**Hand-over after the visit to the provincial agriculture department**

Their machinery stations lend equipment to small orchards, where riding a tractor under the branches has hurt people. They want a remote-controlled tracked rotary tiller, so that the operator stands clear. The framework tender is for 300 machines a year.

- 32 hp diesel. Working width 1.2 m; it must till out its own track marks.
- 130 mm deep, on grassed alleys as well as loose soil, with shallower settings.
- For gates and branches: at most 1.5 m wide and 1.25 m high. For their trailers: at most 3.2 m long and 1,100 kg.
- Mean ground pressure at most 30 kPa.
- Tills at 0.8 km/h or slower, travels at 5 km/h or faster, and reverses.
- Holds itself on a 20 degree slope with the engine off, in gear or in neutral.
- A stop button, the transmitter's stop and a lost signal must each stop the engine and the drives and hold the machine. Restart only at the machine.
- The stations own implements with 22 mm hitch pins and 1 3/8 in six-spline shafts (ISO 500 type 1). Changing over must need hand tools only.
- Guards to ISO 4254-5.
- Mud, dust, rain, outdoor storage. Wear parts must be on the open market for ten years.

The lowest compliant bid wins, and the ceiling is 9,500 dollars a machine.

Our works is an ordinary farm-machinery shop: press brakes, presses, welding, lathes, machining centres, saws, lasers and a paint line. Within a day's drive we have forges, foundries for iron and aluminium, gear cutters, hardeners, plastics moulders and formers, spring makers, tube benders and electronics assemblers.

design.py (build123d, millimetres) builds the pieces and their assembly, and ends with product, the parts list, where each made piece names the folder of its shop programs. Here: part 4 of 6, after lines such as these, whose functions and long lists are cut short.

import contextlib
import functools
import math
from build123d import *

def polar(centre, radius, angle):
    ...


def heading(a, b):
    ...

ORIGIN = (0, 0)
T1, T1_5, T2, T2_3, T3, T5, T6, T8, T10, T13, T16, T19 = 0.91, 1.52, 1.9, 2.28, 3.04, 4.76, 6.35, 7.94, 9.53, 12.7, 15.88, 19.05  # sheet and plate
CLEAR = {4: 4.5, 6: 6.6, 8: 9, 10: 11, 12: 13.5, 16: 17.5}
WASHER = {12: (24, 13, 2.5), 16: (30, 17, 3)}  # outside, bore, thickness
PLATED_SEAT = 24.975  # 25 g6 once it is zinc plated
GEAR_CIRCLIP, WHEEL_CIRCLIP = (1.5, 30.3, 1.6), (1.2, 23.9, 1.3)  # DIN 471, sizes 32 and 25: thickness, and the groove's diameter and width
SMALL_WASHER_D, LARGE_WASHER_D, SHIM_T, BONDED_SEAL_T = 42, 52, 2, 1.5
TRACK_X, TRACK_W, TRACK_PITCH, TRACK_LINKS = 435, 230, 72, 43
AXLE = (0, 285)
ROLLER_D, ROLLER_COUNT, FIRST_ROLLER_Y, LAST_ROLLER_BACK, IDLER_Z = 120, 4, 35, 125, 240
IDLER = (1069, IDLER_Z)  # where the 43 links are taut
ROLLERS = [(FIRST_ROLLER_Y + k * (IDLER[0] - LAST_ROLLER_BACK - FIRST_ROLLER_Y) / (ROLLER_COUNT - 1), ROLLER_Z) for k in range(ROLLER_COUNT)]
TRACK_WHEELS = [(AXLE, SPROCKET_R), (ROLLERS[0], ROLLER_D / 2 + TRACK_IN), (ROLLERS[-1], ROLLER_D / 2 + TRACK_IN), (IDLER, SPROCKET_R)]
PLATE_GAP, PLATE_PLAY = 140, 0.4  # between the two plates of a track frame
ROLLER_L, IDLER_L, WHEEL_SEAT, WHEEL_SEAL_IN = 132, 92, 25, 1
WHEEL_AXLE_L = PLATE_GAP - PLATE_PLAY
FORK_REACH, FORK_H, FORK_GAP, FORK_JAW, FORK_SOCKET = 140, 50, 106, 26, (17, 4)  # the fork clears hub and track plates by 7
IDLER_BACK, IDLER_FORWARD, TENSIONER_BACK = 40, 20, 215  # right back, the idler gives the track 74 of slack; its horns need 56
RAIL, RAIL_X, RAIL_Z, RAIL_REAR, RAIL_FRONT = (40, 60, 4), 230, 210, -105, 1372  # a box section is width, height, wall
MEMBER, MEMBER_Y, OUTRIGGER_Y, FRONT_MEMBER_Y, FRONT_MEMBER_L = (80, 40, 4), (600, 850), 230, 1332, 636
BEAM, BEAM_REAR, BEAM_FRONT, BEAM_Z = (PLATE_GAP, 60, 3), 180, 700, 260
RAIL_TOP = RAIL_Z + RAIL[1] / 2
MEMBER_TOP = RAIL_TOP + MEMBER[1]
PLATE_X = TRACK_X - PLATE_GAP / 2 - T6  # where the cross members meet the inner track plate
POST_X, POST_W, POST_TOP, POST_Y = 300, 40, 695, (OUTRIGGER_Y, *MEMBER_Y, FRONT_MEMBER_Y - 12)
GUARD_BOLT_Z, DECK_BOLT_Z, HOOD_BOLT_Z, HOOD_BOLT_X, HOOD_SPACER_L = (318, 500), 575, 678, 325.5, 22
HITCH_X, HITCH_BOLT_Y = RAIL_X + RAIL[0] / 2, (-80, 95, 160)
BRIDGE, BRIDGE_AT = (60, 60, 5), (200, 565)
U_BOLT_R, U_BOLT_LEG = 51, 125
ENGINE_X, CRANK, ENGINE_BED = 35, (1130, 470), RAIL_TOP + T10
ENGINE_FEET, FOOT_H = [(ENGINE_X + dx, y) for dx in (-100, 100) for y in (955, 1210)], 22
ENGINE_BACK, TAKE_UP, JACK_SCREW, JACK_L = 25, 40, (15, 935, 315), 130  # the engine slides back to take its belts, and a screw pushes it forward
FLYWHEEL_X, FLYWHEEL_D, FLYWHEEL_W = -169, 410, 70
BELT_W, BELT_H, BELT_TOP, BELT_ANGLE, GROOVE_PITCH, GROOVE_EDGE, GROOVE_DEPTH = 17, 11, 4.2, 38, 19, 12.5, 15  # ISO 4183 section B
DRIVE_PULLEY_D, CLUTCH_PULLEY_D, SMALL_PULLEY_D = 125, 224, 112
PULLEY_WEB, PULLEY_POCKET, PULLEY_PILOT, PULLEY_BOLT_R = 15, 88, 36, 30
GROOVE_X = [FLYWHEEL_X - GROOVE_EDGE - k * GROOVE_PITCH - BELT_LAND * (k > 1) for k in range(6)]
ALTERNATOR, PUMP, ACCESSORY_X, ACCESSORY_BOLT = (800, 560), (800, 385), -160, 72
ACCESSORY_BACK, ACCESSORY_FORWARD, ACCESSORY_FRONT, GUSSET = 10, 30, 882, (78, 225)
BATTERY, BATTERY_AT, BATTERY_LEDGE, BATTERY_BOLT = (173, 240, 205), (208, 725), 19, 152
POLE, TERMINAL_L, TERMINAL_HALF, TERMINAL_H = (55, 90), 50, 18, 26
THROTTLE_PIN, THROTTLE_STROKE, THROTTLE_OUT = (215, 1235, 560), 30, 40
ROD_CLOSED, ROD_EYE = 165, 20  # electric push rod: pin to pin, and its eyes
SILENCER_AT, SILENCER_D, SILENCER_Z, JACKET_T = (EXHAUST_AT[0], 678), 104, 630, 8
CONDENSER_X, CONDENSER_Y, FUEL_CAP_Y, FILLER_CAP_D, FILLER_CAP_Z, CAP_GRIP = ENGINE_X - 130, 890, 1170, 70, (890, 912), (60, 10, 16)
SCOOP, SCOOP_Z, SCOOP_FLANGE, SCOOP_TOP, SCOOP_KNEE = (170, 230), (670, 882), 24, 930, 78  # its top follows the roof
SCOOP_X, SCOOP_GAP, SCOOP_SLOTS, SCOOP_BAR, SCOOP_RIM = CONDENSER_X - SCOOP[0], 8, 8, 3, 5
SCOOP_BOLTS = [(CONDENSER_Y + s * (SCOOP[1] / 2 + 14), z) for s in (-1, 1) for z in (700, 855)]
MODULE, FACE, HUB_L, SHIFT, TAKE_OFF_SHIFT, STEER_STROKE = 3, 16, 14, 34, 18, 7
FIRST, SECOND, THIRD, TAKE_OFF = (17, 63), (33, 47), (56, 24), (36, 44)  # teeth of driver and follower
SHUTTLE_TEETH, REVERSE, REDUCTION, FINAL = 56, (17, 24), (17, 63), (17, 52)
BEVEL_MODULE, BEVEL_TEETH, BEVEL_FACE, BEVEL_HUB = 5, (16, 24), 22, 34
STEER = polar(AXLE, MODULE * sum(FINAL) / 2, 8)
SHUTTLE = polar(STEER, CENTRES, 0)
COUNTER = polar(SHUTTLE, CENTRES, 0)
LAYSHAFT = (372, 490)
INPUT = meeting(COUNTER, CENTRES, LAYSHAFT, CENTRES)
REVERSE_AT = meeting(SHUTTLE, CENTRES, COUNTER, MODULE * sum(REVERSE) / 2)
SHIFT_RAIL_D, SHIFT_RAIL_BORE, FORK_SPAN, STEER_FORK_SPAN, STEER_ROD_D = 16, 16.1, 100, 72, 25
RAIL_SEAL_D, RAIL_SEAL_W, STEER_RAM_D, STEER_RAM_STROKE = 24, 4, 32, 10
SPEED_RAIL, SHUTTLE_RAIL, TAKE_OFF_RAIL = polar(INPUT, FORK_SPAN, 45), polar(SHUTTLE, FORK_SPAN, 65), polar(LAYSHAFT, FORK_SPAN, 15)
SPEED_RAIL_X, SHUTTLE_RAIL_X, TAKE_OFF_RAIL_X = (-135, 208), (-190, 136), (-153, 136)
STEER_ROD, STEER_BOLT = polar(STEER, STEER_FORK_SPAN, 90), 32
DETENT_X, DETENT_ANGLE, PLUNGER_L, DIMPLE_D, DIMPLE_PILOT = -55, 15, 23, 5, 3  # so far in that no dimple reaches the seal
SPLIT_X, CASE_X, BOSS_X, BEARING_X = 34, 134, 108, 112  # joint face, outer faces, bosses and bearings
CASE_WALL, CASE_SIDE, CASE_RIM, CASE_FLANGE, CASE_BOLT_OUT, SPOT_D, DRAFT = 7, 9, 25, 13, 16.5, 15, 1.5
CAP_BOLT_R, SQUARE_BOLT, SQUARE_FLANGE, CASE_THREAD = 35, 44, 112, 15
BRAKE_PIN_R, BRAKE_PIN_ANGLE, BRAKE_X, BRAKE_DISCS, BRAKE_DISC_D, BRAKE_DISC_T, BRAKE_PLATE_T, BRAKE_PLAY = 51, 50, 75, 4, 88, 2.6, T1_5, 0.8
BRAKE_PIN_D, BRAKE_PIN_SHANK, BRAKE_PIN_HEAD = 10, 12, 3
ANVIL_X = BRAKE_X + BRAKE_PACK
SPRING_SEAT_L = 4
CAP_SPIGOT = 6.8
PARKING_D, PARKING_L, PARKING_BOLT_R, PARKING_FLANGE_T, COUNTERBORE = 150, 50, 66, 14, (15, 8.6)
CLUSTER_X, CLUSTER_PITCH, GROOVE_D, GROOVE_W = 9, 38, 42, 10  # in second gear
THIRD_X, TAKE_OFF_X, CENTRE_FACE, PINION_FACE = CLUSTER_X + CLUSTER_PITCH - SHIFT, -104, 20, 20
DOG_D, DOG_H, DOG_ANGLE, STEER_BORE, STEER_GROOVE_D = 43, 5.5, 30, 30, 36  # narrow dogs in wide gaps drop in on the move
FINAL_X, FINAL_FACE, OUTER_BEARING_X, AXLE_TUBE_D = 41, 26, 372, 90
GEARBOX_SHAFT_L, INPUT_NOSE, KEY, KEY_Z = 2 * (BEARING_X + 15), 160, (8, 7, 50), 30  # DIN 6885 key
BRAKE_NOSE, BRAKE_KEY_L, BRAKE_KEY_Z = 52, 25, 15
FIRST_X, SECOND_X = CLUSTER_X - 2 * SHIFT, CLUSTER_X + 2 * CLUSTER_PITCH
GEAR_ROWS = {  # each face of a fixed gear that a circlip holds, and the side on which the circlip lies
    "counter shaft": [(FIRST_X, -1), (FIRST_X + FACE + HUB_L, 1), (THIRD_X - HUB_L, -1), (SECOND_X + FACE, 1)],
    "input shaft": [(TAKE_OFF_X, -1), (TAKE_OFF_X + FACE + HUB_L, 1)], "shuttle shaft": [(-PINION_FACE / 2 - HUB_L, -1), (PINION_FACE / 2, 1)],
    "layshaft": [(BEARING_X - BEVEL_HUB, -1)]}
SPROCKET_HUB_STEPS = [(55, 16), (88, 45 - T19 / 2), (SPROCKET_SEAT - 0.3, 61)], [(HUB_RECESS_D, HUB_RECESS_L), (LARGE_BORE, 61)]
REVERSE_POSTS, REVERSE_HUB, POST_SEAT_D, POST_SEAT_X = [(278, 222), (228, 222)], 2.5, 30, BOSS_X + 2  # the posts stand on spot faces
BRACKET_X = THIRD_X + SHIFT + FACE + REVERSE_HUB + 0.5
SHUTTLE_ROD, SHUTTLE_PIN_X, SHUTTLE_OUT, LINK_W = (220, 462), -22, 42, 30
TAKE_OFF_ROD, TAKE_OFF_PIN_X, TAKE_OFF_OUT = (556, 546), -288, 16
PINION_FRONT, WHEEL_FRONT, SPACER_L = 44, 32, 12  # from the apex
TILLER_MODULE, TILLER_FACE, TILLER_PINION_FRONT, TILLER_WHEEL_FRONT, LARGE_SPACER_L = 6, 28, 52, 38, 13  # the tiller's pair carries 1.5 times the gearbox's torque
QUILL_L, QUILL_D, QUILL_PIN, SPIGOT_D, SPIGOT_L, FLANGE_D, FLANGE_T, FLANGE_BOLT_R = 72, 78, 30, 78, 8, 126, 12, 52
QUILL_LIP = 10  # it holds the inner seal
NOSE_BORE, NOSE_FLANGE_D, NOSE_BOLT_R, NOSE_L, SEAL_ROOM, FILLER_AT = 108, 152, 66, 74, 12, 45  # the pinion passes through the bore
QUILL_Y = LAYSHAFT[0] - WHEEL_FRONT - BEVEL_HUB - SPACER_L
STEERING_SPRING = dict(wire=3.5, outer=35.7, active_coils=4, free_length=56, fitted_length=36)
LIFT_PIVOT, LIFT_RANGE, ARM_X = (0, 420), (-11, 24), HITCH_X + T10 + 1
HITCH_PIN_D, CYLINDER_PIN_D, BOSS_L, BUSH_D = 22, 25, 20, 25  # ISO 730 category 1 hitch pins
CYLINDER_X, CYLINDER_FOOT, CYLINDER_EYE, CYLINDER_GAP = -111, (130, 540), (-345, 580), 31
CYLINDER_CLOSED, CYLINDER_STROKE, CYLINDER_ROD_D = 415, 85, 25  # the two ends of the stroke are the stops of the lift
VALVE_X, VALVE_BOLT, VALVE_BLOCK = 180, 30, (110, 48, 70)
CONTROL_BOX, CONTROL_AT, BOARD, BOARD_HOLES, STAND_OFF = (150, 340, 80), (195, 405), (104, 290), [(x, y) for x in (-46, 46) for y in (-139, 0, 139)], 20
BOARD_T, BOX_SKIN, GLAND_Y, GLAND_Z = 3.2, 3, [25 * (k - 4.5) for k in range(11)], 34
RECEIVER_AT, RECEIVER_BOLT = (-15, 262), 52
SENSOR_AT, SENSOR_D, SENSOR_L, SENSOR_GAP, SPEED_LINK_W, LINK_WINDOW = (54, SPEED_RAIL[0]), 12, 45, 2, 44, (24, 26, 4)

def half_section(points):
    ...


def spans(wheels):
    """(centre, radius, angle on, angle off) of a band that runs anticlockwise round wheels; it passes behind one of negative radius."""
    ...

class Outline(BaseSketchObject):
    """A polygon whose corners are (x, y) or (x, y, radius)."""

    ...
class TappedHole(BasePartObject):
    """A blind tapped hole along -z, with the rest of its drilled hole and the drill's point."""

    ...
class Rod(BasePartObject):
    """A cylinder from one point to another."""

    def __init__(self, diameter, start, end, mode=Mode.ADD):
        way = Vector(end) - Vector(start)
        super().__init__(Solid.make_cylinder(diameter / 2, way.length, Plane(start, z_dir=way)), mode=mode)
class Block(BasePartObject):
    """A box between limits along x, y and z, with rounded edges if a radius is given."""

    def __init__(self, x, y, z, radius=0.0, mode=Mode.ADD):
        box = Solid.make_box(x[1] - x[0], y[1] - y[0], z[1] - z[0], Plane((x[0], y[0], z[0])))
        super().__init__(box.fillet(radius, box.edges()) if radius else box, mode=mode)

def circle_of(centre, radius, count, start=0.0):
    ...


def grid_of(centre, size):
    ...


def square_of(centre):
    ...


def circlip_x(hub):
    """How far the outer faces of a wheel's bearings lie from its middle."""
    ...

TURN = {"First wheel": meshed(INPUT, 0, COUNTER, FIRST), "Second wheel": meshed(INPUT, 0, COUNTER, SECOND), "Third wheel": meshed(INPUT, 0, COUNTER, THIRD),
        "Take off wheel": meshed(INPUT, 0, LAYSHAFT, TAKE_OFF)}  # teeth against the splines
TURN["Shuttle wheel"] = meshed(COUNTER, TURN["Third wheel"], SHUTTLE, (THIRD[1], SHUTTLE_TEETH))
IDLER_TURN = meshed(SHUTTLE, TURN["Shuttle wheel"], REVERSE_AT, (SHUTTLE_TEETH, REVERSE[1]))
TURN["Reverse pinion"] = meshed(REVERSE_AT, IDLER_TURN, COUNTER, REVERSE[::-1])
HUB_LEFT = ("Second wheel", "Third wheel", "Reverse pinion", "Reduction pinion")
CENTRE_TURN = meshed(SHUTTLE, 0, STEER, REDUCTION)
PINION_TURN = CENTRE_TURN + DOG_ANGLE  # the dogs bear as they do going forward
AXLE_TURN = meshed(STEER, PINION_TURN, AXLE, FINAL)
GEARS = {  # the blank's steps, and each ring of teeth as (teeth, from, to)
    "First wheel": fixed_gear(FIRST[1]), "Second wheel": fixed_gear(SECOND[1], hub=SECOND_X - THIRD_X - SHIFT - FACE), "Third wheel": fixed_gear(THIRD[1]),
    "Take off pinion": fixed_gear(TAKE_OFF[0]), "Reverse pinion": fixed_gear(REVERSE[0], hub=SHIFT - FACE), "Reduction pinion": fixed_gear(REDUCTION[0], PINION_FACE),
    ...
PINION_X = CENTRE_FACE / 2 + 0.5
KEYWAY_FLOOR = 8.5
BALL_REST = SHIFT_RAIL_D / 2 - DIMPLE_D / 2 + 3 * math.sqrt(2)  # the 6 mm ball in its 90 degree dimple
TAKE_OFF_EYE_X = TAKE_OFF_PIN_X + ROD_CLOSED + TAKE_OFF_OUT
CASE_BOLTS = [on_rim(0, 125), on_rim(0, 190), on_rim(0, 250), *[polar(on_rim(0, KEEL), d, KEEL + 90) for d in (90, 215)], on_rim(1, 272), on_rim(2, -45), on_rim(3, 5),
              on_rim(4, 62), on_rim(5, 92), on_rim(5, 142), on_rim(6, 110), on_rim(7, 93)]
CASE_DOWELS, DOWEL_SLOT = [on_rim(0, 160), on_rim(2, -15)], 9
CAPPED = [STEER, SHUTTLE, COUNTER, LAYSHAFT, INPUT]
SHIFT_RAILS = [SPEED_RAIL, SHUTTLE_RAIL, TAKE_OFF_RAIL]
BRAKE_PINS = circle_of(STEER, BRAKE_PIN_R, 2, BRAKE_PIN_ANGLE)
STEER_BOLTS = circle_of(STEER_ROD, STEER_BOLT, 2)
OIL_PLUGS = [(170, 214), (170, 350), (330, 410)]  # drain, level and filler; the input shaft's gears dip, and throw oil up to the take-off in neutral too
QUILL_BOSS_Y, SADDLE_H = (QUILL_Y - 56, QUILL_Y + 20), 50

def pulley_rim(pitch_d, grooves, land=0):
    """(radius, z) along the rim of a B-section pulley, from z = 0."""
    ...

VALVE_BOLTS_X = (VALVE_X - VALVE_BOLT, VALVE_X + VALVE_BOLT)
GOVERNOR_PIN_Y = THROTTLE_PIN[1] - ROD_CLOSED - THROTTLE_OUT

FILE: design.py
def make_flywheel():
    with BuildPart() as flywheel:
        revolve(half_section([(0, -290), (35, -290), (35, -FLYWHEEL_W), (FLYWHEEL_D / 2, -FLYWHEEL_W), (FLYWHEEL_D / 2, 0), (165, 0), (155, -25), (90, -25), (80, 0),
                              (PULLEY_PILOT / 2 - 0.03, 0), (PULLEY_PILOT / 2 - 0.03, 8), (0, 8)]), Axis.Z)
        with PolarLocations(PULLEY_BOLT_R, 3):
            TappedHole(12, 26)
    return flywheel.part


def make_governor_slide():
    with BuildPart() as slide:
        Block((-8, 8), (-125, 10), (-17, -10))
        Hole(CLEAR[6] / 2)
    return slide.part


CLUTCH_X = GROOVE_X[2] + GROOVE_EDGE
CLUTCH_SNOUT = -CLUTCH_X - CASE_X
HUB_KEYWAY = (0, KEYWAY_FLOOR + KEY[1] + 0.3), (-KEY[0] / 2 - 0.02, KEY[0] / 2 + 0.02), (0, 90)


def make_clutch_coil():
    with BuildPart() as piece:
        with BuildSketch():
            RectangleRounded(SQUARE_FLANGE, SQUARE_FLANGE, 12)
            with Locations(*square_of(ORIGIN)):
                Circle(CLEAR[10] / 2, mode=Mode.SUBTRACT)
        extrude(amount=12)
        Rod(51.9, (0, 0, -CAP_SPIGOT), (0, 0, CLUTCH_SNOUT + 20))
        Rod(150, (0, 0, CLUTCH_SNOUT - 22), (0, 0, CLUTCH_SNOUT - 1))
        Hole(33 / 2)
        Rod(44, (0, 0, -7), (0, 0, -3), mode=Mode.SUBTRACT)
    return piece.part


def make_clutch_pulley():
    rim = pulley_rim(CLUTCH_PULLEY_D, 4)
    with BuildPart() as pulley:  # with its armature and hub, engaged
        revolve(half_section([*rim, (92, rim[-1][1]), (88, 70), (30, 70), (28, rim[-1][1]), (12.5, rim[-1][1]), (12.5, 20.1), (26, 20.1), (26, 0)]), Axis.Z)
        Block(*HUB_KEYWAY, mode=Mode.SUBTRACT)
    return pulley.part


def make_parking_brake():
    with BuildPart() as body:
        revolve(half_section([(24, 0), (PARKING_D / 2, 0), (PARKING_D / 2, PARKING_L), (40, PARKING_L), (40, PARKING_L + 5), (0, PARKING_L + 5),
                              (0, 34), (24, 34), (24, 12.1), (57, 12.1), (57, 1.9), (24, 1.9)]), Axis.Z)
        Rod(10, (-60, 0, 30), (-135, 0, 30))  # hand release, for towing
        with PolarLocations(PARKING_BOLT_R, 3):
            Hole(CLEAR[6] / 2)
    return body.part


def make_parking_brake_rotor():
    with BuildPart() as rotor:
        revolve(half_section([(12.5, 2), (56, 2), (56, 12), (22, 12), (22, 29), (12.5, 29)]), Axis.Z)
        Block(*HUB_KEYWAY, mode=Mode.SUBTRACT)
    return rotor.part


def accessory_rotor(groove_x):
    start = ACCESSORY_X + T6 - groove_x - GROOVE_EDGE
    with BuildPart() as rotor:
        revolve(half_section([(0, -70), (10, -70), (10, start), *[(r, start + z) for r, z in pulley_rim(SMALL_PULLEY_D, 1)], (0, start + 2 * GROOVE_EDGE)]), Axis.Z)
    return rotor.part


def accessory(diameter, width, length):
    with BuildPart() as piece:
        with BuildSketch():
            SlotOverall(diameter, width, rotation=90) if width < diameter else Circle(diameter / 2)
        extrude(amount=-length)
        fillet(piece.faces().sort_by(Axis.Z)[0].edges(), 10)
        with BuildSketch():
            SlotCenterToCenter(2 * ACCESSORY_BOLT, 22, rotation=90)
        extrude(amount=-14)
        Hole(10.05, 70.1)
        with Locations((0, -ACCESSORY_BOLT), (0, ACCESSORY_BOLT)):
            Hole(8 / 2)
    return piece.part


def make_battery():
    width, length, height = BATTERY
    with BuildPart() as battery:
        Block((-width / 2, width / 2), (-length / 2, length / 2), (0, height), 4)
        for x, high in (((-80, -40.2), BATTERY_LEDGE + 5), ((-41, 41), BATTERY_LEDGE), ((40.2, 80), BATTERY_LEDGE + 5)):  # notched hold-down ledges
            Block(x, (-length / 2 - 11, length / 2 + 11), (0, high))
        for y in (-POLE[1], POLE[1]):
            Rod(18, (POLE[0], y, height), (POLE[0], y, height + 18))
    return battery.part


def make_fused_terminal():
    with BuildPart() as terminal:
        Block((-TERMINAL_L, TERMINAL_HALF), (-TERMINAL_HALF, TERMINAL_HALF), (0, TERMINAL_H), 3)
        Rod(18, (0, 0, 0), (0, 0, 19), mode=Mode.SUBTRACT)
    return terminal.part


def make_push_rod_body():
    with BuildPart() as body:
        Block((-10, 10), (-10, 10), (-10, 22))
        Block((-60, 22), (-22, 22), (20, 50), 6)
        Rod(33, (0, 0, 48), (0, 0, 128))
        Rod(38, (-38, 0, 48), (-38, 0, 108))
        Rod(20.1, (0, 0, 50), (0, 0, 128), mode=Mode.SUBTRACT)
        Rod(6.4, (0, -10, 0), (0, 10, 0), mode=Mode.SUBTRACT)
    return body.part


def make_push_rod():
    with BuildPart() as rod:
        Box(ROD_EYE, ROD_EYE, ROD_EYE)
        Rod(19.9, (0, 0, 0), (0, 0, 52 - ROD_CLOSED))
        Rod(6.4, (-10, 0, 0), (10, 0, 0), mode=Mode.SUBTRACT)
    return rod.part


def make_steering_cylinder():
    with BuildPart() as barrel:
        with BuildSketch():
            SlotCenterToCenter(2 * STEER_BOLT, 22)
            with Locations(*circle_of(ORIGIN, STEER_BOLT, 2)):
                Circle(CLEAR[8] / 2, mode=Mode.SUBTRACT)
        extrude(amount=8)
        Rod(40, (0, 0, 0), (0, 0, 60))
        Rod(STEER_ROD_D + 0.06, (0, 0, 0), (0, 0, 30), mode=Mode.SUBTRACT)
        Rod(STEER_RAM_D, (0, 0, 30), (0, 0, 44 + STEER_RAM_STROKE), mode=Mode.SUBTRACT)
    return barrel.part


STEER_FORK_X = PINION_X + 9.5 + GROOVE_W - T10 - 0.05


def make_steering_rod():
    end = STEER_FORK_X + T10 - CASE_X
    with BuildPart() as rod:
        Rod(STEER_ROD_D, (0, 0, end), (0, 0, 31))
        Rod(STEER_RAM_D - 0.1, (0, 0, 30), (0, 0, 44))
        with Locations(Plane((0, 0, end), z_dir=(0, 0, -1))):
            TappedHole(12, 20)
    return rod.part


def cylinder_eye(way):
    with BuildPart() as eye:
        Rod(50, (-15, 0, 0), (15, 0, 0))
        Block((-15, 15), (-20, 20), sorted((0, way * 31)))
        Rod(CYLINDER_PIN_D + 0.1, (-15, 0, 0), (15, 0, 0), mode=Mode.SUBTRACT)
    return eye.part


CYLINDER_PORTS, BARREL_END, PISTON_AT, PISTON_L = (110, 240), 314, 115, 40


def make_lift_cylinder():
    with BuildPart() as barrel:
        add(cylinder_eye(1))
        Rod(30, (0, 0, 29), (0, 0, 40))
        Rod(60, (0, 0, 38), (0, 0, BARREL_END))
        for z in CYLINDER_PORTS:
            Rod(24, (0, 0, z), (42, 0, z))
        Rod(50, (0, 0, PISTON_AT - 0.1), (0, 0, PISTON_AT + PISTON_L + CYLINDER_STROKE + 0.1), mode=Mode.SUBTRACT)
        Rod(CYLINDER_ROD_D + 0.1, (0, 0, PISTON_AT), (0, 0, BARREL_END), mode=Mode.SUBTRACT)
    return barrel.part


def make_lift_rod():
    with BuildPart() as rod:
        add(cylinder_eye(-1))
        Rod(CYLINDER_ROD_D - 0.02, (0, 0, -27), (0, 0, PISTON_AT - CYLINDER_CLOSED))
        Rod(49.9, (0, 0, PISTON_AT - CYLINDER_CLOSED), (0, 0, PISTON_AT + PISTON_L - CYLINDER_CLOSED))
    return rod.part


VALVE_STATIONS = (-39, -13, 13, 39)


def make_valve_block():
    width, depth, height = VALVE_BLOCK
    with BuildPart() as block:
        Block((-width / 2, width / 2), (-depth, 0), (-height / 2, height / 2), 2)
        for x in VALVE_STATIONS:
            Rod(24, (x, -22, height / 2), (x, -22, height / 2 + 48))  # solenoids: raise, lower, left, right
        for x in VALVE_STATIONS[1:]:
            Rod(18, (x, -24, -height / 2), (x, -24, -height / 2 - 16))  # steering and pressure ports
        for y in (-36, -12):
            Rod(18, (-width / 2, y, 16), (-width / 2 - 16, y, 16))  # lift and tank ports
        with Locations(*[Plane((x, 0, 0), z_dir=(0, 1, 0)) for x in (-VALVE_BOLT, VALVE_BOLT)]):
            TappedHole(8, 24)
        with Locations(Plane((0, -depth, 0), z_dir=(0, -1, 0))):
            TappedHole(18, 14)
    return block.part


def make_relief_valve_cap():
    with BuildPart() as cap:
        with BuildSketch():
            RegularPolygon(16, 6, major_radius=False)
        extrude(amount=8)
        Rod(18, (0, 0, 0), (0, 0, -10))
        Rod(28, (0, 0, 8), (0, 0, 22))
        fillet(cap.edges().sort_by(Axis.Z)[-1], 4)
    return cap.part


LID_SCREWS = grid_of(ORIGIN, (CONTROL_BOX[0] - 16, CONTROL_BOX[1] - 16))


def make_control_box():
    width, length, height = CONTROL_BOX
    with BuildPart() as box:
        with BuildSketch():
            RectangleRounded(width, length, 8)
        extrude(amount=height)
        with BuildSketch(Plane.XY.offset(BOX_SKIN)):
            Rectangle(width - 2 * BOX_SKIN, length - 2 * BOX_SKIN)
            with Locations(*LID_SCREWS):
                Rectangle(12, 12, mode=Mode.SUBTRACT)
        extrude(amount=height, mode=Mode.SUBTRACT)
        with Locations(*BOARD_HOLES):
            Hole(CLEAR[4] / 2)
        with Locations(*[(*p, height) for p in LID_SCREWS]):
            TappedHole(4, 10)
        for y in GLAND_Y:
            Rod(16, (0, y, GLAND_Z), (-width, y, GLAND_Z), mode=Mode.SUBTRACT)
    return box.part


def make_control_box_lid():
    with BuildPart() as lid:
        with BuildSketch():
            RectangleRounded(*CONTROL_BOX[:2], 8)
            with Locations(*LID_SCREWS):
                Circle(CLEAR[4] / 2, mode=Mode.SUBTRACT)
        extrude(amount=BOX_SKIN)
    return lid.part


def make_cable_gland():
    with BuildPart() as gland:
        with BuildSketch():
            RegularPolygon(9.5, 6, major_radius=False)
        extrude(amount=14)
        Rod(16, (0, 0, -8), (0, 0, 22))
        Hole(9 / 2)
    return gland.part


def make_stand_off():
    with BuildPart() as piece:
        with BuildSketch():
            RegularPolygon(3.5, 6, major_radius=False)
        extrude(amount=STAND_OFF)
        Hole(4 / 2)
    return piece.part


def make_receiver():
    with BuildPart() as receiver:
        Block((-62, 62), (-30, 30), (0, 36), 3)
        Rod(9, (40, 0, 36), (40, 0, 150))  # aerial
        with Locations(*[Plane((*p, 0), z_dir=(0, 0, -1)) for p in circle_of(ORIGIN, RECEIVER_BOLT, 2)]):
            TappedHole(4, 10)
    return receiver.part


def make_starter_relay():
    with BuildPart() as relay:
        Block((-10, 10), (-20, 10), (0, 2))
        Block((-15, 15), (-45, -13), (0, 28), 2)
        Hole(CLEAR[8] / 2)
    return relay.part


def make_breaker():
    with BuildPart() as breaker:
        Block((-7.5, 7.5), (-15, 15), (0, 32), 1)
        Rod(10, (0, 0, 0), (0, 0, -11))
        Rod(6, (0, 0, -11), (0, 0, -15))  # reset button
    return breaker.part


def make_gear_sensor():
    with BuildPart() as sensor:
        Rod(SENSOR_D, (0, 0, 0), (0, 0, SENSOR_L))
    return sensor.part


def make_gauge():
    with BuildPart() as gauge:
        revolve(half_section([(0, -40), (26, -40), (26, 0), (29, 0), (29, 7), (26, 10), (23, 10), (23, 4), (0, 4)]), Axis.Z)
    return gauge.part


def make_gauge_dial():
    with BuildPart() as dial:
        Rod(46, (0, 0, 4), (0, 0, 7))
        with BuildSketch(Plane.XY.offset(7)):
            with PolarLocations(19, 9, -30, 270):
                Rectangle(6, 1)
        extrude(amount=-0.4, mode=Mode.SUBTRACT)
        with BuildSketch(Plane.XY.offset(7)):
            Outline([(-2, -4), (2, -4), (0, 15)])
        extrude(amount=1)
    return dial.part


def panel_device(diameter, height, radius):
    with BuildPart() as device:
        Rod(28, (0, 0, 0), (0, 0, 4))
        Rod(diameter, (0, 0, 4), (0, 0, height))
        fillet(device.faces().sort_by(Axis.Z)[-1].edges(), radius)
        Rod(22, (0, 0, 0), (0, 0, -36))
    return device.part


def make_key_switch():
    with BuildPart() as switch:
        add(panel_device(34, 12, 3))
        Block((-16, 16), (-3, 3), (10, 36), 2)
    return switch.part


def square_device(width, height, depth):
    with BuildPart() as device:
        with BuildSketch():
            RectangleRounded(width, height, 4)
        extrude(amount=depth)
        with BuildSketch(Plane.XY.offset(depth)):
            RectangleRounded(width - 10, height - 10, 2)
        extrude(amount=-1, mode=Mode.SUBTRACT)
        Rod(22, (0, 0, 0), (0, 0, -22))
    return device.part


def panel_nut(thread):
    with BuildPart() as piece:
        with BuildSketch():
            RegularPolygon(thread / 2 + 4, 12)
        extrude(amount=6)
        Hole(thread / 2)
    return piece.part


# ======== Where each copy stands, in the order of assembly

RIGHT, LEFT, FRONT, REAR, UP, DOWN = (1, 0, 0), (-1, 0, 0), (0, 1, 0), (0, -1, 0), (0, 0, 1), (0, 0, -1)
SIDES = {-1: "left", 1: "right"}
PLACES, BODIES, JOINS, JOINTS, COUPLES, LOOPS, FOLLOWERS, SPRINGS, STOPS, DRIVES, ORDER = {}, {"frame": []}, [], [], [], [], [], [], [], [], [[]]


def toward(angle):
    """A direction in the machine's side view."""
    return (0, *polar(ORIGIN, 1, angle))


def across(x, at=ORIGIN, turn=0.0, side=1):
    """A piece's z axis lies across the machine, pointing to that side; its x axis points forward, turned up by turn."""
    return Location(Plane((x, *at), x_dir=toward(turn), z_dir=(side, 0, 0)))


def facing(point, z_dir, x_dir=None):
    return Location(Plane(point, x_dir=x_dir, z_dir=z_dir))


def out_of(place, way=1):
    return tuple(Plane(place).z_dir * way)


def way_in(way, travel):
    if isinstance(way, str):
        return {"in_place" if way == "wound" else "along": way}
    return {"path": way} if isinstance(way, list) else {"from": list(way), "travel": travel} if way else {}


def put(piece, places, way=None, travel=0, body="frame", **joins):
    """Sets copies of a piece in one step; weld=..., press=... name what each is joined to."""
    several, names = isinstance(places, list), []
    for place in places if several else [places]:
        PLACES.setdefault(piece, []).append(place)
        names.append(f"{piece}-{len(PLACES[piece])}")
    BODIES.setdefault(body, []).extend(names)
    JOINS.extend([name, other, kind] for kind, others in joins.items() for other in (others if isinstance(others, list) else [others]) for name in names)
    if way == "with":
        ORDER[-1][-1]["put"] += names
    else:
        ORDER[-1].append({"put": list(names), **way_in(way, travel)})
    return names if several else names[0]


@contextlib.contextmanager
def group(name, way, travel=0):
    ORDER.append([])
    yield
    steps = ORDER.pop()
    ORDER[-1] += [{"group": name, "steps": steps}, {"put": [f"@{name}"], **way_in(way, travel)}]


def screw_in(piece, places, travel, body="frame", brought=None):
    """Fasteners, each along its own axis; brought is the way to a place that is hemmed in."""
    for place in places if isinstance(places, list) else [places]:
        put(piece, place, [list(out_of(place, travel)), list(brought)] if brought else out_of(place), travel, body)


def bolts(size, length, places, body="frame", grip=0, washer=False, kind="Bolt", brought=None):
    """Hexagon bolts: with lock nuts where a grip is given, else with thread lock, which also seals a hole that is tapped into oil."""
    places = places if isinstance(places, list) else [places]
    if washer:
        screw_in(f"Washer M{size}", places, 10, body)
        places = [place * Pos(Z=WASHER[size][2]) for place in places]
    screw_in(f"{kind} M{size}x{length}" + ", thread lock" * (not grip), places, length + 2, body, brought)
    if grip:
        screw_in(f"Lock nut M{size}", [p * Location((0, 0, -grip), (180, 0, 0)) for p in places], length - grip + 1, body)


def bearing(kind, place, way, turning, fixed, on=None, into=None, travel=90):
    inner = put(f"Bearing {kind} inner", place, way, travel, turning, **({"press": on} if on else {}))
    put(f"Bearing {kind} outer", place, "with", body=fixed, **({"press": into} if into else {}))
    return inner


def hinge(name, at, on="frame", axis=LEFT, **more):
    JOINTS.append({"name": name, "type": "hinge", "on": on, "moves": name, "at": list(at), "axis": list(axis), **more})


def slide(name, at, axis, travel, on="frame", **more):
    JOINTS.append({"name": name, "type": "slide", "on": on, "moves": name, "at": list(at), "axis": list(axis), "range": list(travel), **more})


def geared(follows, drive, between, teeth, way=-1):
    COUPLES.append({"follows": follows, "drive": drive, "ratio": way * teeth[0] / teeth[1], "between": between})


def belted(follows, drive, between, belt):
    COUPLES.append({"follows": follows, "drive": drive, "between": between, "belt": belt})


def pinned(first, second, at, axis=RIGHT, **more):
    LOOPS.append({"between": [first, second], "at": list(at), "axis": list(axis), **more})


def end_plate(size, place, body, shimmed=False):
    """Shims between plate and shaft end set the play of a pair of taper rollers, and let the bolt be drawn tight."""
    if shimmed:
        screw_in("Shim pack" if size == 10 else "Large shim pack", place * Pos(Z=-SHIM_T), 10, body)
    piece, thickness = ("Small end plate", T5) if size == 10 else ("Large end plate", T6)
    screw_in(piece, place, 10, body)
    bolts(size, 25, place * Pos(Z=thickness), body)


def weld_frame():
    """MIG welded in a jig, with gauge bars bolted between the track plates in place of the axles; then painted."""
    first = put("Rail", facing((-RAIL_X, RAIL_REAR, RAIL_Z), FRONT, LEFT))
    members = put("Cross member", [across(-PLATE_X, (y, MEMBER_TOP - MEMBER[1] / 2)) for y in MEMBER_Y], UP, 60, weld=first)
    rails = {-1: first, 1: put("Rail", facing((RAIL_X, RAIL_REAR, RAIL_Z), FRONT, LEFT), DOWN, 60, weld=members)}
    front = put("Front member", across(-FRONT_MEMBER_L / 2, (FRONT_MEMBER_Y, MEMBER_TOP - MEMBER[1] / 2)), UP, 60, weld=list(rails.values()))
    put("Engine plate", Pos(Z=RAIL_TOP), UP, 60, weld=list(rails.values()))
    plate = put("Accessory plate", across(ACCESSORY_X), UP, 60, weld=members[1])
    put("Accessory gusset", facing((ACCESSORY_X + T6, ACCESSORY_FRONT - 2, MEMBER_TOP), REAR, RIGHT), RIGHT, 30, weld=[plate, members[1]])
    put("Tensioner plate", facing((JACK_SCREW[0], ACCESSORY_FRONT, JACK_SCREW[2]), REAR, LEFT), UP, 60, weld=members[1])
    put("Gearbox stay", across(CASE_X), REAR, 60, weld=members[0])
    put("Battery tray", Pos(*BATTERY_AT, MEMBER_TOP), UP, 60, weld=members)
    for s in SIDES:
        put("Short sleeve", [across(s * HITCH_X, (y, RAIL_Z), side=-s) for y in HITCH_BOLT_Y], (s, 0, 0), 60, weld=rails[s])
        put("Long sleeve", [Pos(s * RAIL_X, y, RAIL_TOP - RAIL[1]) for y in (-U_BOLT_R, U_BOLT_R)], UP, 70, weld=rails[s])
        outrigger = put("Outrigger", across(s * PLATE_X, (OUTRIGGER_Y, MEMBER_TOP - MEMBER[1] / 2), side=-s), UP, 60, weld=rails[s])
        inner = put("Track plate", across(s * (PLATE_X + T6 / 2) - T6 / 2), (s, 0, 0), 60, weld=[outrigger, *members])
        beam = put("Track beam", facing((s * TRACK_X, BEAM_REAR, BEAM_Z), FRONT, LEFT), (s, 0, 0), 60, weld=inner)
        stop = put("Tensioner plate", facing((s * TRACK_X, IDLER[0] - TENSIONER_BACK, IDLER_Z), FRONT, LEFT), (s, 0, 0), 60, weld=inner)
        put("Track plate", across(s * (TRACK_X + PLATE_GAP / 2 + T6 / 2) - T6 / 2), (s, 0, 0), 60, weld=[beam, stop])
        for y, member in zip(POST_Y, (outrigger, *members, front)):
            put("Hood post", across(s * (POST_X + T8 / 2) - T8 / 2, (y, MEMBER_TOP)), UP, 60, weld=member)
    put("Push rod lug", Pos(Z=TAKE_OFF_ROD[1] - ROD_EYE / 2 - T6), RIGHT, 30, weld="Hood post-2")


def wheel_bearings(x, at, length, body, hub):
    """The turning outer rings are pressed in against the hub's shoulders; the inner ones slide on, and circlips hold them. Grease fills the room behind each dirt seal."""
    for s in SIDES:
        bearing("6205", across(x + s * (length / 2 - WHEEL_SEAT), at, side=s), (s, 0, 0), "frame", body, into=hub)
        put("Wheel circlip", across(x + s * circlip_x(length), at, side=s), (s, 0, 0), 40)
        put("Wheel seal", across(x + s * (length / 2 - WHEEL_SEAL_IN), at, side=-s), (s, 0, 0), 40, body, press=hub)
    hinge(body, (x, *at))


def fit_wheels(s):
    x, side, wheels = s * TRACK_X, SIDES[s], {}
    for k, at in enumerate(ROLLERS, 1):
        body = f"{side} roller {k}"
        with group(body, DOWN, 150):
            wheels[body] = put("Roller", across(x - ROLLER_L / 2, at), body=body)
            put("Roller axle", across(x - WHEEL_AXLE_L / 2, at), RIGHT, 150)
            wheel_bearings(x, at, ROLLER_L, body, wheels[body])
    body, jaw = f"{side} idler", IDLER[0] + (FORK_JAW - PLATED_SEAT) / 2
    with group(f"{side} tension screw", REAR, 68):
        put("Bolt M16x130", facing((x, jaw - FORK_REACH - T16 + FORK_SOCKET[1] - JACK_L, IDLER_Z), REAR))
        put("Nut M16", facing((x, IDLER[0] - TENSIONER_BACK, IDLER_Z), REAR), FRONT, 90)
    with group(f"{side} idler fork", FRONT, 250):
        web = put("Idler fork web", facing((x, jaw - FORK_REACH, IDLER_Z), REAR, RIGHT))
        put("Idler fork leg", [across(x + dx, (jaw, IDLER_Z)) for dx in (-FORK_GAP / 2 - T10, FORK_GAP / 2)], FRONT, 40, weld=web)
    with group(body, FRONT, 250):
        hub = put("Idler hub", across(x - IDLER_L / 2, IDLER), body=body)
        wheels[body] = put("Idler wheel", across(x - T19 / 2, IDLER), RIGHT, 60, body, weld=hub)
        put("Idler axle", across(x - WHEEL_AXLE_L / 2, IDLER), RIGHT, 150)
        wheel_bearings(x, IDLER, IDLER_L, body, hub)
    bolts(12, 25, [across(x + o * (PLATE_GAP / 2 + T6), at, side=o) for o in SIDES for at in ROLLERS])
    bolts(12, 30, [across(x + o * (PLATE_GAP / 2 + T6), IDLER, side=o) for o in SIDES], washer=True)
    return wheels


def fit_caps():
    """They go on last, so that each bearing is pressed on against an anvil at the shaft's other end, and not through the balls there."""
    for s, centres in ((1, CAPPED), (-1, (STEER, COUNTER, LAYSHAFT))):
        for centre in centres:
            put("Bearing cap", across(s * (CASE_X - CAP_SPIGOT), centre, side=s), (s, 0, 0), 20)
            bolts(8, 20, [across(s * (CASE_X + 8), p, side=s) for p in circle_of(centre, CAP_BOLT_R, 3)])


def fit_case_half(s):
    """Axle, brake and steering gear of one side. Gives the inner ring that waits for the steering shaft."""
    side, outward, inward = SIDES[s], (s, 0, 0), (-s, 0, 0)
    track, pinion_body, steer = f"{side} track", f"{side} pinion", f"{side} steering"

    def at(x, centre, turn=0.0, way=1):
        return across(s * x, centre, turn, s * way)

    case = put(f"{side.capitalize()} case", across(SPLIT_X))
    with group(f"{side} axle", outward, 110):
        tube = put("Axle tube", at(CASE_X - 8, AXLE))
        put("Axle flange", at(CASE_X, AXLE), inward, 30, weld=tube)
        axle = put("Axle", at(FINAL_X + 2, AXLE, AXLE_TURN), outward, 400, track)
        bearing("6208", at(BOSS_X, AXLE), inward, track, "frame", axle)
        bearing("6208", at(OUTER_BEARING_X, AXLE), outward, track, "frame", axle)
        put("Axle seal", at(OUTER_BEARING_X + 31, AXLE, way=-1), outward, 70, press=tube)
        with group(f"{side} sprocket", outward, 70):
            hub = put("Sprocket hub", at(OUTER_BEARING_X + 18, AXLE, AXLE_TURN), body=track)
            put("Sprocket", at(TRACK_X - T19 / 2, AXLE, spans(TRACK_WHEELS)[0][2]), outward, 40, track, weld=hub)
        end_plate(12, at(OUTER_BEARING_X + 18 + SPROCKET_HUB_STEPS[0][-1][1], AXLE), track)
    bolts(10, 25, [at(CASE_X + T13, p) for p in square_of(AXLE)])
    inner = bearing("6205", at(BEARING_X, STEER), outward, "steering shaft", "frame", travel=30)
    put("Brake anvil", at(ANVIL_X, STEER, BRAKE_PIN_ANGLE), inward, 160)
    for k in reversed(range(BRAKE_DISCS)):  # the pack lies closed, as the pinion presses it at the end of its stroke
        x = BRAKE_X + T5 + k * (BRAKE_DISC_T + BRAKE_PLATE_T)
        put("Brake disc", at(x, STEER, PINION_TURN), inward, 160, "steering shaft")  # it turns with the pinion and floats on its teeth
        if k:
            put("Brake plate", at(x - BRAKE_PLATE_T, STEER, BRAKE_PIN_ANGLE), inward, 160)
    put("Pressure plate", at(BRAKE_X, STEER, PINION_TURN), inward, 160, "steering shaft")
    put("Brake pin", [at(BRAKE_X - BRAKE_PLAY - BRAKE_PIN_HEAD, p) for p in BRAKE_PINS], inward, 160, glue=case)
    final = put("Final gear", at(FINAL_X, AXLE, AXLE_TURN), inward, 160, track)
    end_plate(12, at(FINAL_X, AXLE, way=-1), track)
    seat_x = BEARING_X - SPRING_SEAT_L
    put("Spring seat", at(seat_x, STEER), inward, 160, "steering shaft")  # grease holds it until the shaft is in
    spring_x = seat_x - STEERING_SPRING["fitted_length"]
    spring = put("Steering spring", at(spring_x, STEER), inward, 160, "steering shaft")
    with group(pinion_body, inward, 160):
        pinion = put("Steering pinion", at(PINION_X, STEER, PINION_TURN), body=pinion_body)
        put("Steering fork", at(STEER_FORK_X, STEER, 90), UP, 50, steer)
    barrel = put("Steering cylinder", at(CASE_X, STEER_ROD), outward, 120)
    rod = put("Steering rod", at(CASE_X, STEER_ROD), "with", body=steer)
    bolts(8, 20, [at(CASE_X + 8, p) for p in STEER_BOLTS])
    bolts(12, 25, at(STEER_FORK_X, STEER_ROD, way=-1), steer)
    hinge(track, (s * TRACK_X, *AXLE))
    slide(pinion_body, (s * FINAL_X, *STEER), outward, (0, STEER_STROKE), "steering shaft")
    slide(steer, (s * CASE_X, *STEER_ROD), outward, (0, STEER_STROKE))
    pinned(steer, pinion_body, (s * (STEER_FORK_X + T10 / 2), *STEER), type="slot", along=list(UP))
    SPRINGS.append({"copy": spring, "from": [pinion_body, [s * spring_x, *STEER]], "to": ["steering shaft", [s * seat_x, *STEER]]})
    geared(track, "steering shaft", [final, pinion], FINAL)  # only while the dogs are in: pulled out, the pinion is braked and this track stands
    DRIVES.append({"joint": steer, "by": [barrel, rod], "rated": 3100, "peak": 4300, "speed": 100})  # at 100 and 140 bar
    return case, inner


def fit_gear(piece, left, centre, body, way):
    x, side = (left + GEARS[piece][0][0][0][1], -1) if piece in HUB_LEFT else (left, 1)
    put(piece, across(x, centre, TURN.get(piece, 0), side), way, 300, body)


def fit_circlip(body, centre, number, way):
    x, side = GEAR_ROWS[body][number]
    put("Circlip", across(x + side * (GEAR_CIRCLIP[2] - GEAR_CIRCLIP[0]) / 2, centre, side=side), way, 300, body)


def fit_bearings(s, shafts):
    """One by one from outside, each on its shaft's end and into its bore."""
    for body, centre in zip(("shuttle shaft", "counter shaft", "layshaft", "input shaft"), CAPPED[1:]):
        kind = "NUP205" if s > 0 and body == "layshaft" else "6205"  # rollers beside the bevel pinion
        bearing(kind, across(s * BEARING_X, centre, side=s), (s, 0, 0), body, "frame", shafts[body], travel=190)

def fit_spindle(quill, piece, kind, seal_piece, place, length, spacer, turning, fixed):
    """A bevel gear's shaft in two taper roller bearings; place is the inner bearing's face."""
    outer = bearing(kind, place * Location((0, 0, length - SEAL_ROOM), (180, 0, 0)), out_of(place), turning, fixed, into=quill)
    put(seal_piece, place * Location((0, 0, length - 1), (180, 0, 0)), out_of(place), 20, fixed, press=quill)
    spindle = put(piece, place * Pos(Z=SHIM_T - spacer - BEVEL_HUB), out_of(place), 130, turning, press=outer)
    bearing(kind, place, out_of(place, -1), turning, fixed, spindle, quill)


def fit_take_off_quill():
    """It stands above the oil, so its bearings run in grease between two seals; the inner one lets a surplus pass into the case."""
    place, body = facing((SPLIT_X, QUILL_Y, LAYSHAFT[1]), REAR, LEFT), "take off"
    quill = put("Take off quill", place * Pos(Z=-QUILL_LIP))
    fit_spindle(quill, "Bevel shaft", "32007", "Quill seal", place, QUILL_L, SPACER_L, body, "frame")
    put("Quill seal", place * Location((0, 0, -1), (180, 0, 0)), FRONT, 48, press=quill)
    put("Small spacer", place * Pos(Z=-SPACER_L), FRONT, 48, body)
    put("Bevel wheel", place * Pos(Z=-SPACER_L - BEVEL_HUB - WHEEL_FRONT), FRONT, 36, body)
    end_plate(10, place * Location((0, 0, -SPACER_L - BEVEL_HUB), (180, 0, 0)), body, shimmed=True)


def fit_tiller_bevel(piece, place, front, body):
    put("Large spacer", place * Pos(Z=-LARGE_SPACER_L), out_of(place, -1), 48, body)
    put(piece, place * Pos(Z=-LARGE_SPACER_L - BEVEL_HUB - front), out_of(place, -1), 36, body)
    end_plate(12, place * Location((0, 0, -LARGE_SPACER_L - BEVEL_HUB), (180, 0, 0)), body, shimmed=True)


def fit_parking_brake(spindle):
    """It acts behind every sliding gear and lifts only while both rails are in gear: 46 N m here are 3.8 kN at the tracks, enough for a slope of 23 degrees."""
    face = across(-CASE_X - PARKING_FLANGE_T, SHUTTLE, side=-1)
    with group("brake flange", LEFT, 60):
        flange = put("Brake flange", face * Pos(Z=-PARKING_FLANGE_T - CAP_SPIGOT))
        put("Brake seal", across(-CASE_X - 7, SHUTTLE), RIGHT, 20, press=flange)
    screw_in("Flange screw, thread lock", [face * Pos(*p, -COUNTERBORE[1]) for p in circle_of(ORIGIN, CAP_BOLT_R, 3)], 32)
    put("Brake key", across(BRAKE_KEY_Z - BRAKE_NOSE - GEARBOX_SHAFT_L / 2, (SHUTTLE[0] + KEYWAY_FLOOR, SHUTTLE[1])), FRONT, 20, "shuttle shaft", press=spindle)
    put("Parking brake", face, LEFT, 70)
    put("Parking brake rotor", face, "with", body="shuttle shaft")
    bolts(6, 60, [face * Pos(*p, PARKING_L) for p in circle_of(ORIGIN, PARKING_BOLT_R, 3)])


def fit_gearbox():
    """Gear oil up to the level plug, 14.5 litres, in which the take-off pinion dips in neutral too; the joint face, caps, flanges and the quill are closed with anaerobic sealant."""
    right, right_ring = fit_case_half(1)
    start, shafts = -GEARBOX_SHAFT_L / 2, {}
    with group("gear train", LEFT, 340):  # meshed in a cradle, which holds it until its right bearings and the reverse bolts are in
        body = "counter shaft"
        shafts[body] = put("Gearbox shaft", across(start, COUNTER), body=body)
        fit_circlip(body, COUNTER, 1, LEFT)
        fit_gear("First wheel", FIRST_X, COUNTER, body, LEFT)
        fit_circlip(body, COUNTER, 0, LEFT)
        fit_circlip(body, COUNTER, 2, RIGHT)
        for piece, x in (("Third wheel", THIRD_X), ("Reverse pinion", THIRD_X + SHIFT), ("Second wheel", SECOND_X)):
            fit_gear(piece, x, COUNTER, body, RIGHT)
        fit_circlip(body, COUNTER, 3, RIGHT)
        for body, centre, nose, way, pinion, pinion_x, slider, slider_x, slider_body in (
                ("input shaft", INPUT, INPUT_NOSE, toward(heading(COUNTER, INPUT)), "Take off pinion", TAKE_OFF_X, "Cluster gear", CLUSTER_X, "cluster"),
                ("shuttle shaft", SHUTTLE, BRAKE_NOSE, REAR, "Reduction pinion", -PINION_FACE / 2, "Shuttle wheel", THIRD_X, "shuttle wheel")):
            with group(body, way, 100):
                shafts[body] = put(body.capitalize(), across(start - nose, centre), body=body)
                fit_circlip(body, centre, 1, LEFT)
                fit_gear(pinion, pinion_x, centre, body, LEFT)
                fit_circlip(body, centre, 0, LEFT)
                fit_gear(slider, slider_x, centre, slider_body, RIGHT)
        body = "layshaft"
        with group(body, toward(heading(INPUT, LAYSHAFT)), 100):
            shafts[body] = put("Layshaft", across(start, LAYSHAFT), body=body)
            fit_gear("Take off wheel", TAKE_OFF_X, LAYSHAFT, "take off wheel", LEFT)
            fit_circlip(body, LAYSHAFT, 0, RIGHT)
            put("Bevel pinion", across(SPLIT_X, LAYSHAFT), RIGHT, 80, body)
        with group("reverse idler", DOWN, 100):
            bracket = put("Reverse bracket", across(BRACKET_X))
            put("Reverse post", [across(BRACKET_X + T16, p) for p in REVERSE_POSTS], RIGHT, 30, weld=bracket)
            put("Reverse idler", across(THIRD_X + SHIFT, REVERSE_AT, IDLER_TURN), LEFT, 30, "reverse idler")
            put("Reverse pin", across(THIRD_X + SHIFT - 5.1, REVERSE_AT), LEFT, 50, press=bracket)
        with group("take off quill", REAR, 100):
            fit_take_off_quill()
        for piece, place, rail, centre, groove in (("Speed rail", across(SPEED_RAIL_X[0], SPEED_RAIL, DETENT_ANGLE), SPEED_RAIL, INPUT, CLUSTER_X + 60),
                                                   ("Shuttle rail", across(SHUTTLE_RAIL_X[1], SHUTTLE_RAIL, side=-1), SHUTTLE_RAIL, SHUTTLE, THIRD_X + FACE + 3),
                                                   ("Take off rail", across(TAKE_OFF_RAIL_X[1], TAKE_OFF_RAIL, side=-1), TAKE_OFF_RAIL, LAYSHAFT, TAKE_OFF_X + FACE + 3)):
            with group(piece.lower(), toward(heading(centre, rail)), 35):
                bar = put(piece, place, body=piece.lower())
                put("Shift fork", across(groove + (GROOVE_W - T10) / 2, centre, heading(centre, rail)), RIGHT, 350, piece.lower(), weld=bar)
    screw_in("Bonded seal", [across(CASE_X, p) for p in REVERSE_POSTS], 10)
    bolts(10, 65, [across(CASE_X + BONDED_SEAL_T, p) for p in REVERSE_POSTS])
    fit_bearings(1, shafts)
    with group("steering shaft", LEFT, 300):
        steering = put("Steering shaft", across(start, STEER), body="steering shaft", press=right_ring)
        put("Centre gear", across(-CENTRE_FACE / 2 - DOG_H, STEER, CENTRE_TURN), RIGHT, 160, "steering shaft", press=steering)
    with group("left case", LEFT, 360):
        case, left_ring = fit_case_half(-1)
        put("Case dowel", [across(SPLIT_X - 12, p) for p in CASE_DOWELS], RIGHT, 30, press=case)
        put("Quill dowel", across(SPLIT_X - 49, (QUILL_Y - QUILL_PIN, LAYSHAFT[1])), RIGHT, 60, press=case)
    JOINS.append([left_ring, steering, "press"])
    screw_in("Case screw, thread lock", [across(SPLIT_X + CASE_FLANGE, p) for p in CASE_BOLTS], 30)
    fit_bearings(-1, shafts)
    fit_caps()
    for plug, at in zip(("Screw plug", "Screw plug", "Breather plug"), OIL_PLUGS):
        screw_in(plug, across(CASE_X, at), 15)
    screw_in("Grease nipple", across(SPLIT_X + SADDLE_H, (QUILL_Y - QUILL_PIN, LAYSHAFT[1])), 10)
    for s, half in zip(SIDES, (case, right)):
        put("Rail seal", [across(s * (CASE_X - RAIL_SEAL_W), at, side=s) for at in SHIFT_RAILS], (s, 0, 0), 120, press=half)
    put("Plunger body", facing((DETENT_X, *polar(SPEED_RAIL, 8.6, DETENT_ANGLE)), toward(DETENT_ANGLE)), toward(DETENT_ANGLE), 30)
    centre = (DETENT_X, *polar(SPEED_RAIL, BALL_REST, DETENT_ANGLE))
    ball = put("Plunger ball", Pos(*centre), "with", body="speed detent")
    slide("speed detent", centre, toward(DETENT_ANGLE), (0, 2))
    FOLLOWERS.append({"joint": "speed detent", "between": [ball, "Speed rail-1"], "toward": -1})
    fit_parking_brake(shafts["shuttle shaft"])
    put("Key", across(start - INPUT_NOSE + KEY_Z, (INPUT[0] + KEYWAY_FLOOR, INPUT[1])), FRONT, 20, "input shaft", press=shafts["input shaft"])
    put("Clutch coil", across(-CASE_X, INPUT, side=-1), LEFT, 170)
    put("Clutch pulley", across(CLUTCH_X, INPUT, side=-1), "with", body="input shaft")  # without current it runs free on its hub
    bolts(10, 25, [across(-CASE_X - 12, p, side=-1) for p in square_of(INPUT)])
    put("Speed link", across(SPEED_RAIL_X[1] + T6, SPEED_RAIL, 90, -1), UP, 60, "speed rail")
    bolts(8, 20, across(SPEED_RAIL_X[1] + T6, SPEED_RAIL), "speed rail")
    put("Shuttle link", across(SHUTTLE_RAIL_X[0], SHUTTLE_RAIL, heading(SHUTTLE_RAIL, SHUTTLE_ROD), -1), LEFT, 30, "shuttle rail")
    bolts(8, 20, across(SHUTTLE_RAIL_X[0] - T6, SHUTTLE_RAIL, side=-1), "shuttle rail")
    up, eye_x = heading(SHUTTLE_RAIL, SHUTTLE_ROD), SHUTTLE_PIN_X - ROD_CLOSED - SHUTTLE_OUT
    motor = put("Push rod body", across(SHUTTLE_PIN_X, SHUTTLE_ROD, -90, -1), toward(up), 150)
    rod = put("Push rod", across(eye_x, SHUTTLE_ROD, up, -1), "with", body="shuttle rail")
    bolts(6, 35, facing((eye_x, *polar(SHUTTLE_ROD, ROD_EYE / 2, up)), toward(up)), "shuttle rail", ROD_EYE + T6)
    DRIVES.append({"joint": "shuttle rail", "by": [motor, rod], "rated": 500, "peak": 600, "speed": 20, "brake": True})
    put("Take off link", across(TAKE_OFF_RAIL_X[0] - T6, TAKE_OFF_RAIL, heading(TAKE_OFF_RAIL, TAKE_OFF_ROD)), LEFT, 80, "take off rail")
    bolts(8, 20, across(TAKE_OFF_RAIL_X[0] - T6, TAKE_OFF_RAIL, side=-1), "take off rail")
    for body, centre in zip(("steering shaft", "shuttle shaft", "counter shaft", "layshaft", "input shaft", "reverse idler"), (*CAPPED, REVERSE_AT)):
        hinge(body, (THIRD_X + SHIFT + FACE / 2, *centre))
    hinge("take off", (SPLIT_X, QUILL_Y - QUILL_PIN, LAYSHAFT[1]), axis=FRONT)
    for wheel, on, centre, rail, at, x, travel, more in (
            ("cluster", "input shaft", INPUT, "speed rail", SPEED_RAIL, CLUSTER_X + 65, (-2 * SHIFT, 0), {"holds_by": ["Plunger ball-1", "Speed rail-1"]}),
            ("shuttle wheel", "shuttle shaft", SHUTTLE, "shuttle rail", SHUTTLE_RAIL, THIRD_X + 24, (0, SHIFT), {}),
            ("take off wheel", "layshaft", LAYSHAFT, "take off rail", TAKE_OFF_RAIL, TAKE_OFF_X + 24, (0, TAKE_OFF_SHIFT), {})):
        slide(rail, (0, *at), RIGHT, travel, **more)
        slide(wheel, (x, *centre), RIGHT, travel, on)
        pinned(rail, wheel, (x, *centre), type="slot", along=list(toward(heading(centre, at))))
    # These are the meshes of second gear, forward, with the take-off in; the rails change them to first, third, reverse and out
    geared("counter shaft", "input shaft", ["Second wheel-1", "Cluster gear-1"], SECOND)
    geared("reverse idler", "counter shaft", ["Reverse idler-1", "Reverse pinion-1"], REVERSE)
    geared("shuttle shaft", "counter shaft", ["Shuttle wheel-1", "Third wheel-1"], (THIRD[1], SHUTTLE_TEETH))
    geared("steering shaft", "shuttle shaft", ["Centre gear-1", "Reduction pinion-1"], REDUCTION)
    geared("layshaft", "input shaft", ["Take off wheel-1", "Take off pinion-1"], TAKE_OFF)
    geared("take off", "layshaft", ["Bevel wheel-1", "Bevel pinion-1"], BEVEL_TEETH)


def fit_take_off_rod():
    out = heading(TAKE_OFF_RAIL, TAKE_OFF_ROD)
    motor = put("Push rod body", across(TAKE_OFF_PIN_X, TAKE_OFF_ROD, 180), UP, 200)
    rod = put("Push rod", across(TAKE_OFF_EYE_X, TAKE_OFF_ROD, out), "with", body="take off rail")
    bolts(6, 35, Pos(TAKE_OFF_PIN_X, TAKE_OFF_ROD[0], TAKE_OFF_ROD[1] + ROD_EYE / 2), grip=ROD_EYE + T6)
    bolts(6, 35, facing((TAKE_OFF_EYE_X, *polar(TAKE_OFF_ROD, ROD_EYE / 2, out)), toward(out)), "take off rail", ROD_EYE + T6)
    DRIVES.append({"joint": "take off rail", "by": [motor, rod], "rated": 500, "peak": 600, "speed": 20, "brake": True})


def fit_portal():
    with group("portal", UP, 560):
        bridge = put("Bridge", across(-HITCH_X, BRIDGE_AT))
        seats = [facing((x, BRIDGE_AT[0] + BRIDGE[0] / 2, BRIDGE_AT[1]), FRONT) for x in VALVE_BOLTS_X]
        put("Long sleeve", [seat * Pos(Z=-BRIDGE[0]) for seat in seats], FRONT, 70, weld=bridge)
        put("Anchor lug", [across(CYLINDER_X + dx) for dx in (-CYLINDER_GAP / 2 - T10, CYLINDER_GAP / 2)], REAR, 80, weld=bridge)
        put("Push rod hanger", facing((SHUTTLE_PIN_X, SHUTTLE_ROD[0] + ROD_EYE / 2 + T6, SHUTTLE_ROD[1]), REAR, RIGHT), FRONT, 30, weld=bridge)
        put("Master shield", Location(), REAR, 80, weld=bridge)
        for s in SIDES:
            plate = put("Hitch plate", across(s * (HITCH_X + T10 / 2) - T10 / 2), (s, 0, 0), 30, weld=bridge)
            put("Pivot boss", across(s * HITCH_X, LIFT_PIVOT, side=-s), (-s, 0, 0), 30, weld=plate)
        put("Valve block", Pos(VALVE_X, BRIDGE_AT[0] - BRIDGE[0] / 2, BRIDGE_AT[1]), REAR, 40)
        put("Relief valve cap", facing((VALVE_X, BRIDGE_AT[0] - BRIDGE[0] / 2 - VALVE_BLOCK[1], BRIDGE_AT[1]), REAR), "with")
        bolts(8, 80, seats, kind="Flange bolt")
    bolts(12, 65, [across(s * (HITCH_X + T10), (y, RAIL_Z), side=s) for s in SIDES for y in HITCH_BOLT_Y], grip=RAIL[0] + T10)
    bolts(6, 35, facing((SHUTTLE_PIN_X, SHUTTLE_ROD[0] - ROD_EYE / 2, SHUTTLE_ROD[1]), REAR), grip=ROD_EYE + T6)


def fit_engine():
    accessories = (("Pump", PUMP, GROOVE_X[1]), ("Alternator", ALTERNATOR, GROOVE_X[0]))
    for name, centre, _ in accessories:
        place = across(ACCESSORY_X + T6, centre, side=-1)
        put(name, place, REAR, 50)
        put(f"{name} pulley", place, "with", body=name.lower())
        bolts(8, 20, [across(ACCESSORY_X, (centre[0], centre[1] + dz), side=-1) for dz in (-ACCESSORY_BOLT, ACCESSORY_BOLT)], kind="Flange bolt")
    with group("engine", UP, 700):
        put("Engine", Location())
        put("Flywheel", across(FLYWHEEL_X, CRANK, side=-1), "with", body="engine")
        x, y, z = THROTTLE_PIN
        put("Governor slide", Pos(x, GOVERNOR_PIN_Y, z), "with", body="throttle")
        put("Silencer jacket", Pos(*SILENCER_AT, SILENCER_Z), UP, 330, tie="Engine-1")
        with group("air scoop", LEFT, 30):
            scoop = put("Air scoop", Pos(SCOOP_X, CONDENSER_Y))
            put("Scoop floor", Pos(SCOOP_X, CONDENSER_Y, SCOOP_Z[0] - T1_5), DOWN, 20, weld=scoop)
            put("Scoop grille", Pos(SCOOP_X, CONDENSER_Y), UP, 60, weld=scoop)
        bolts(6, 12, [across(CONDENSER_X - T1_5, p, side=-1) for p in SCOOP_BOLTS])
        put("Engine pulley", across(FLYWHEEL_X, CRANK, side=-1), LEFT, 30, "engine")
        bolts(12, 35, [across(FLYWHEEL_X - PULLEY_WEB, p, side=-1) for p in circle_of(CRANK, PULLEY_BOLT_R, 3)], "engine")
        body = put("Push rod body", facing(THROTTLE_PIN, REAR, LEFT), RIGHT, 60)
        rod = put("Push rod", facing((x, GOVERNOR_PIN_Y, z), REAR, UP), "with", body="throttle")
        bolts(6, 35, Pos(x, y, z + ROD_EYE / 2), grip=27)
        bolts(6, 35, Pos(x, GOVERNOR_PIN_Y, z + ROD_EYE / 2), "throttle", 27)
    bolts(16, 30, [facing((*p, RAIL_TOP), DOWN) for p in ENGINE_FEET], washer=True)
    with group("jack screw", [[0, -JACK_L, 0], [0, 0, -400]]):
        put("Bolt M16x130", facing(JACK_SCREW, REAR) * Pos(Z=JACK_L))
        put("Nut M16", facing((JACK_SCREW[0], ACCESSORY_FRONT - T16, JACK_SCREW[2]), REAR), FRONT, 90)
    hinge("engine", (ENGINE_X, *CRANK))
    slide("throttle", (x, GOVERNOR_PIN_Y, z), FRONT, (0, THROTTLE_STROKE))
    DRIVES.append({"joint": "engine", "by": ["Engine-1", "Flywheel-1"], "rated": 100, "peak": 115, "speed": 13200})
    DRIVES.append({"joint": "throttle", "by": [body, rod], "rated": 500, "peak": 600, "speed": 20, "brake": True})
    for name, centre, groove in accessories:  # the belts are endless, and laid on with the engine slid back
        hinge(name.lower(), (ACCESSORY_X + 40, *centre))
        belted(name.lower(), "engine", [f"{name} pulley-1", "Engine pulley-1"], put(f"{name} belt", across(groove), "wound"))
    belted("input shaft", "engine", ["Clutch pulley-1", "Engine pulley-1"], put("Main belt", [across(x) for x in GROOVE_X[2:]], "wound")[0])
    relay = facing((POST_X, MEMBER_Y[1], DECK_BOLT_Z), LEFT, REAR)
    tray = Pos(*BATTERY_AT, MEMBER_TOP + T8)
    put("Fused terminal", tray * Pos(*POLE, BATTERY[2]), UP, 22, clamp=put("Battery", tray, UP, 600))
    for s in SIDES:
        place = Location((BATTERY_AT[0], BATTERY_AT[1] + s * BATTERY_BOLT, MEMBER_TOP + T8), (0, 0, 90 - 90 * s))
        put("Battery clamp", place, UP, 30)
        bolts(8, 10, place * Pos(Z=T2_3))
    screw_in("Starter relay", relay, 20)
    bolts(8, 12, relay * Pos(Z=2), kind="Flange bolt")
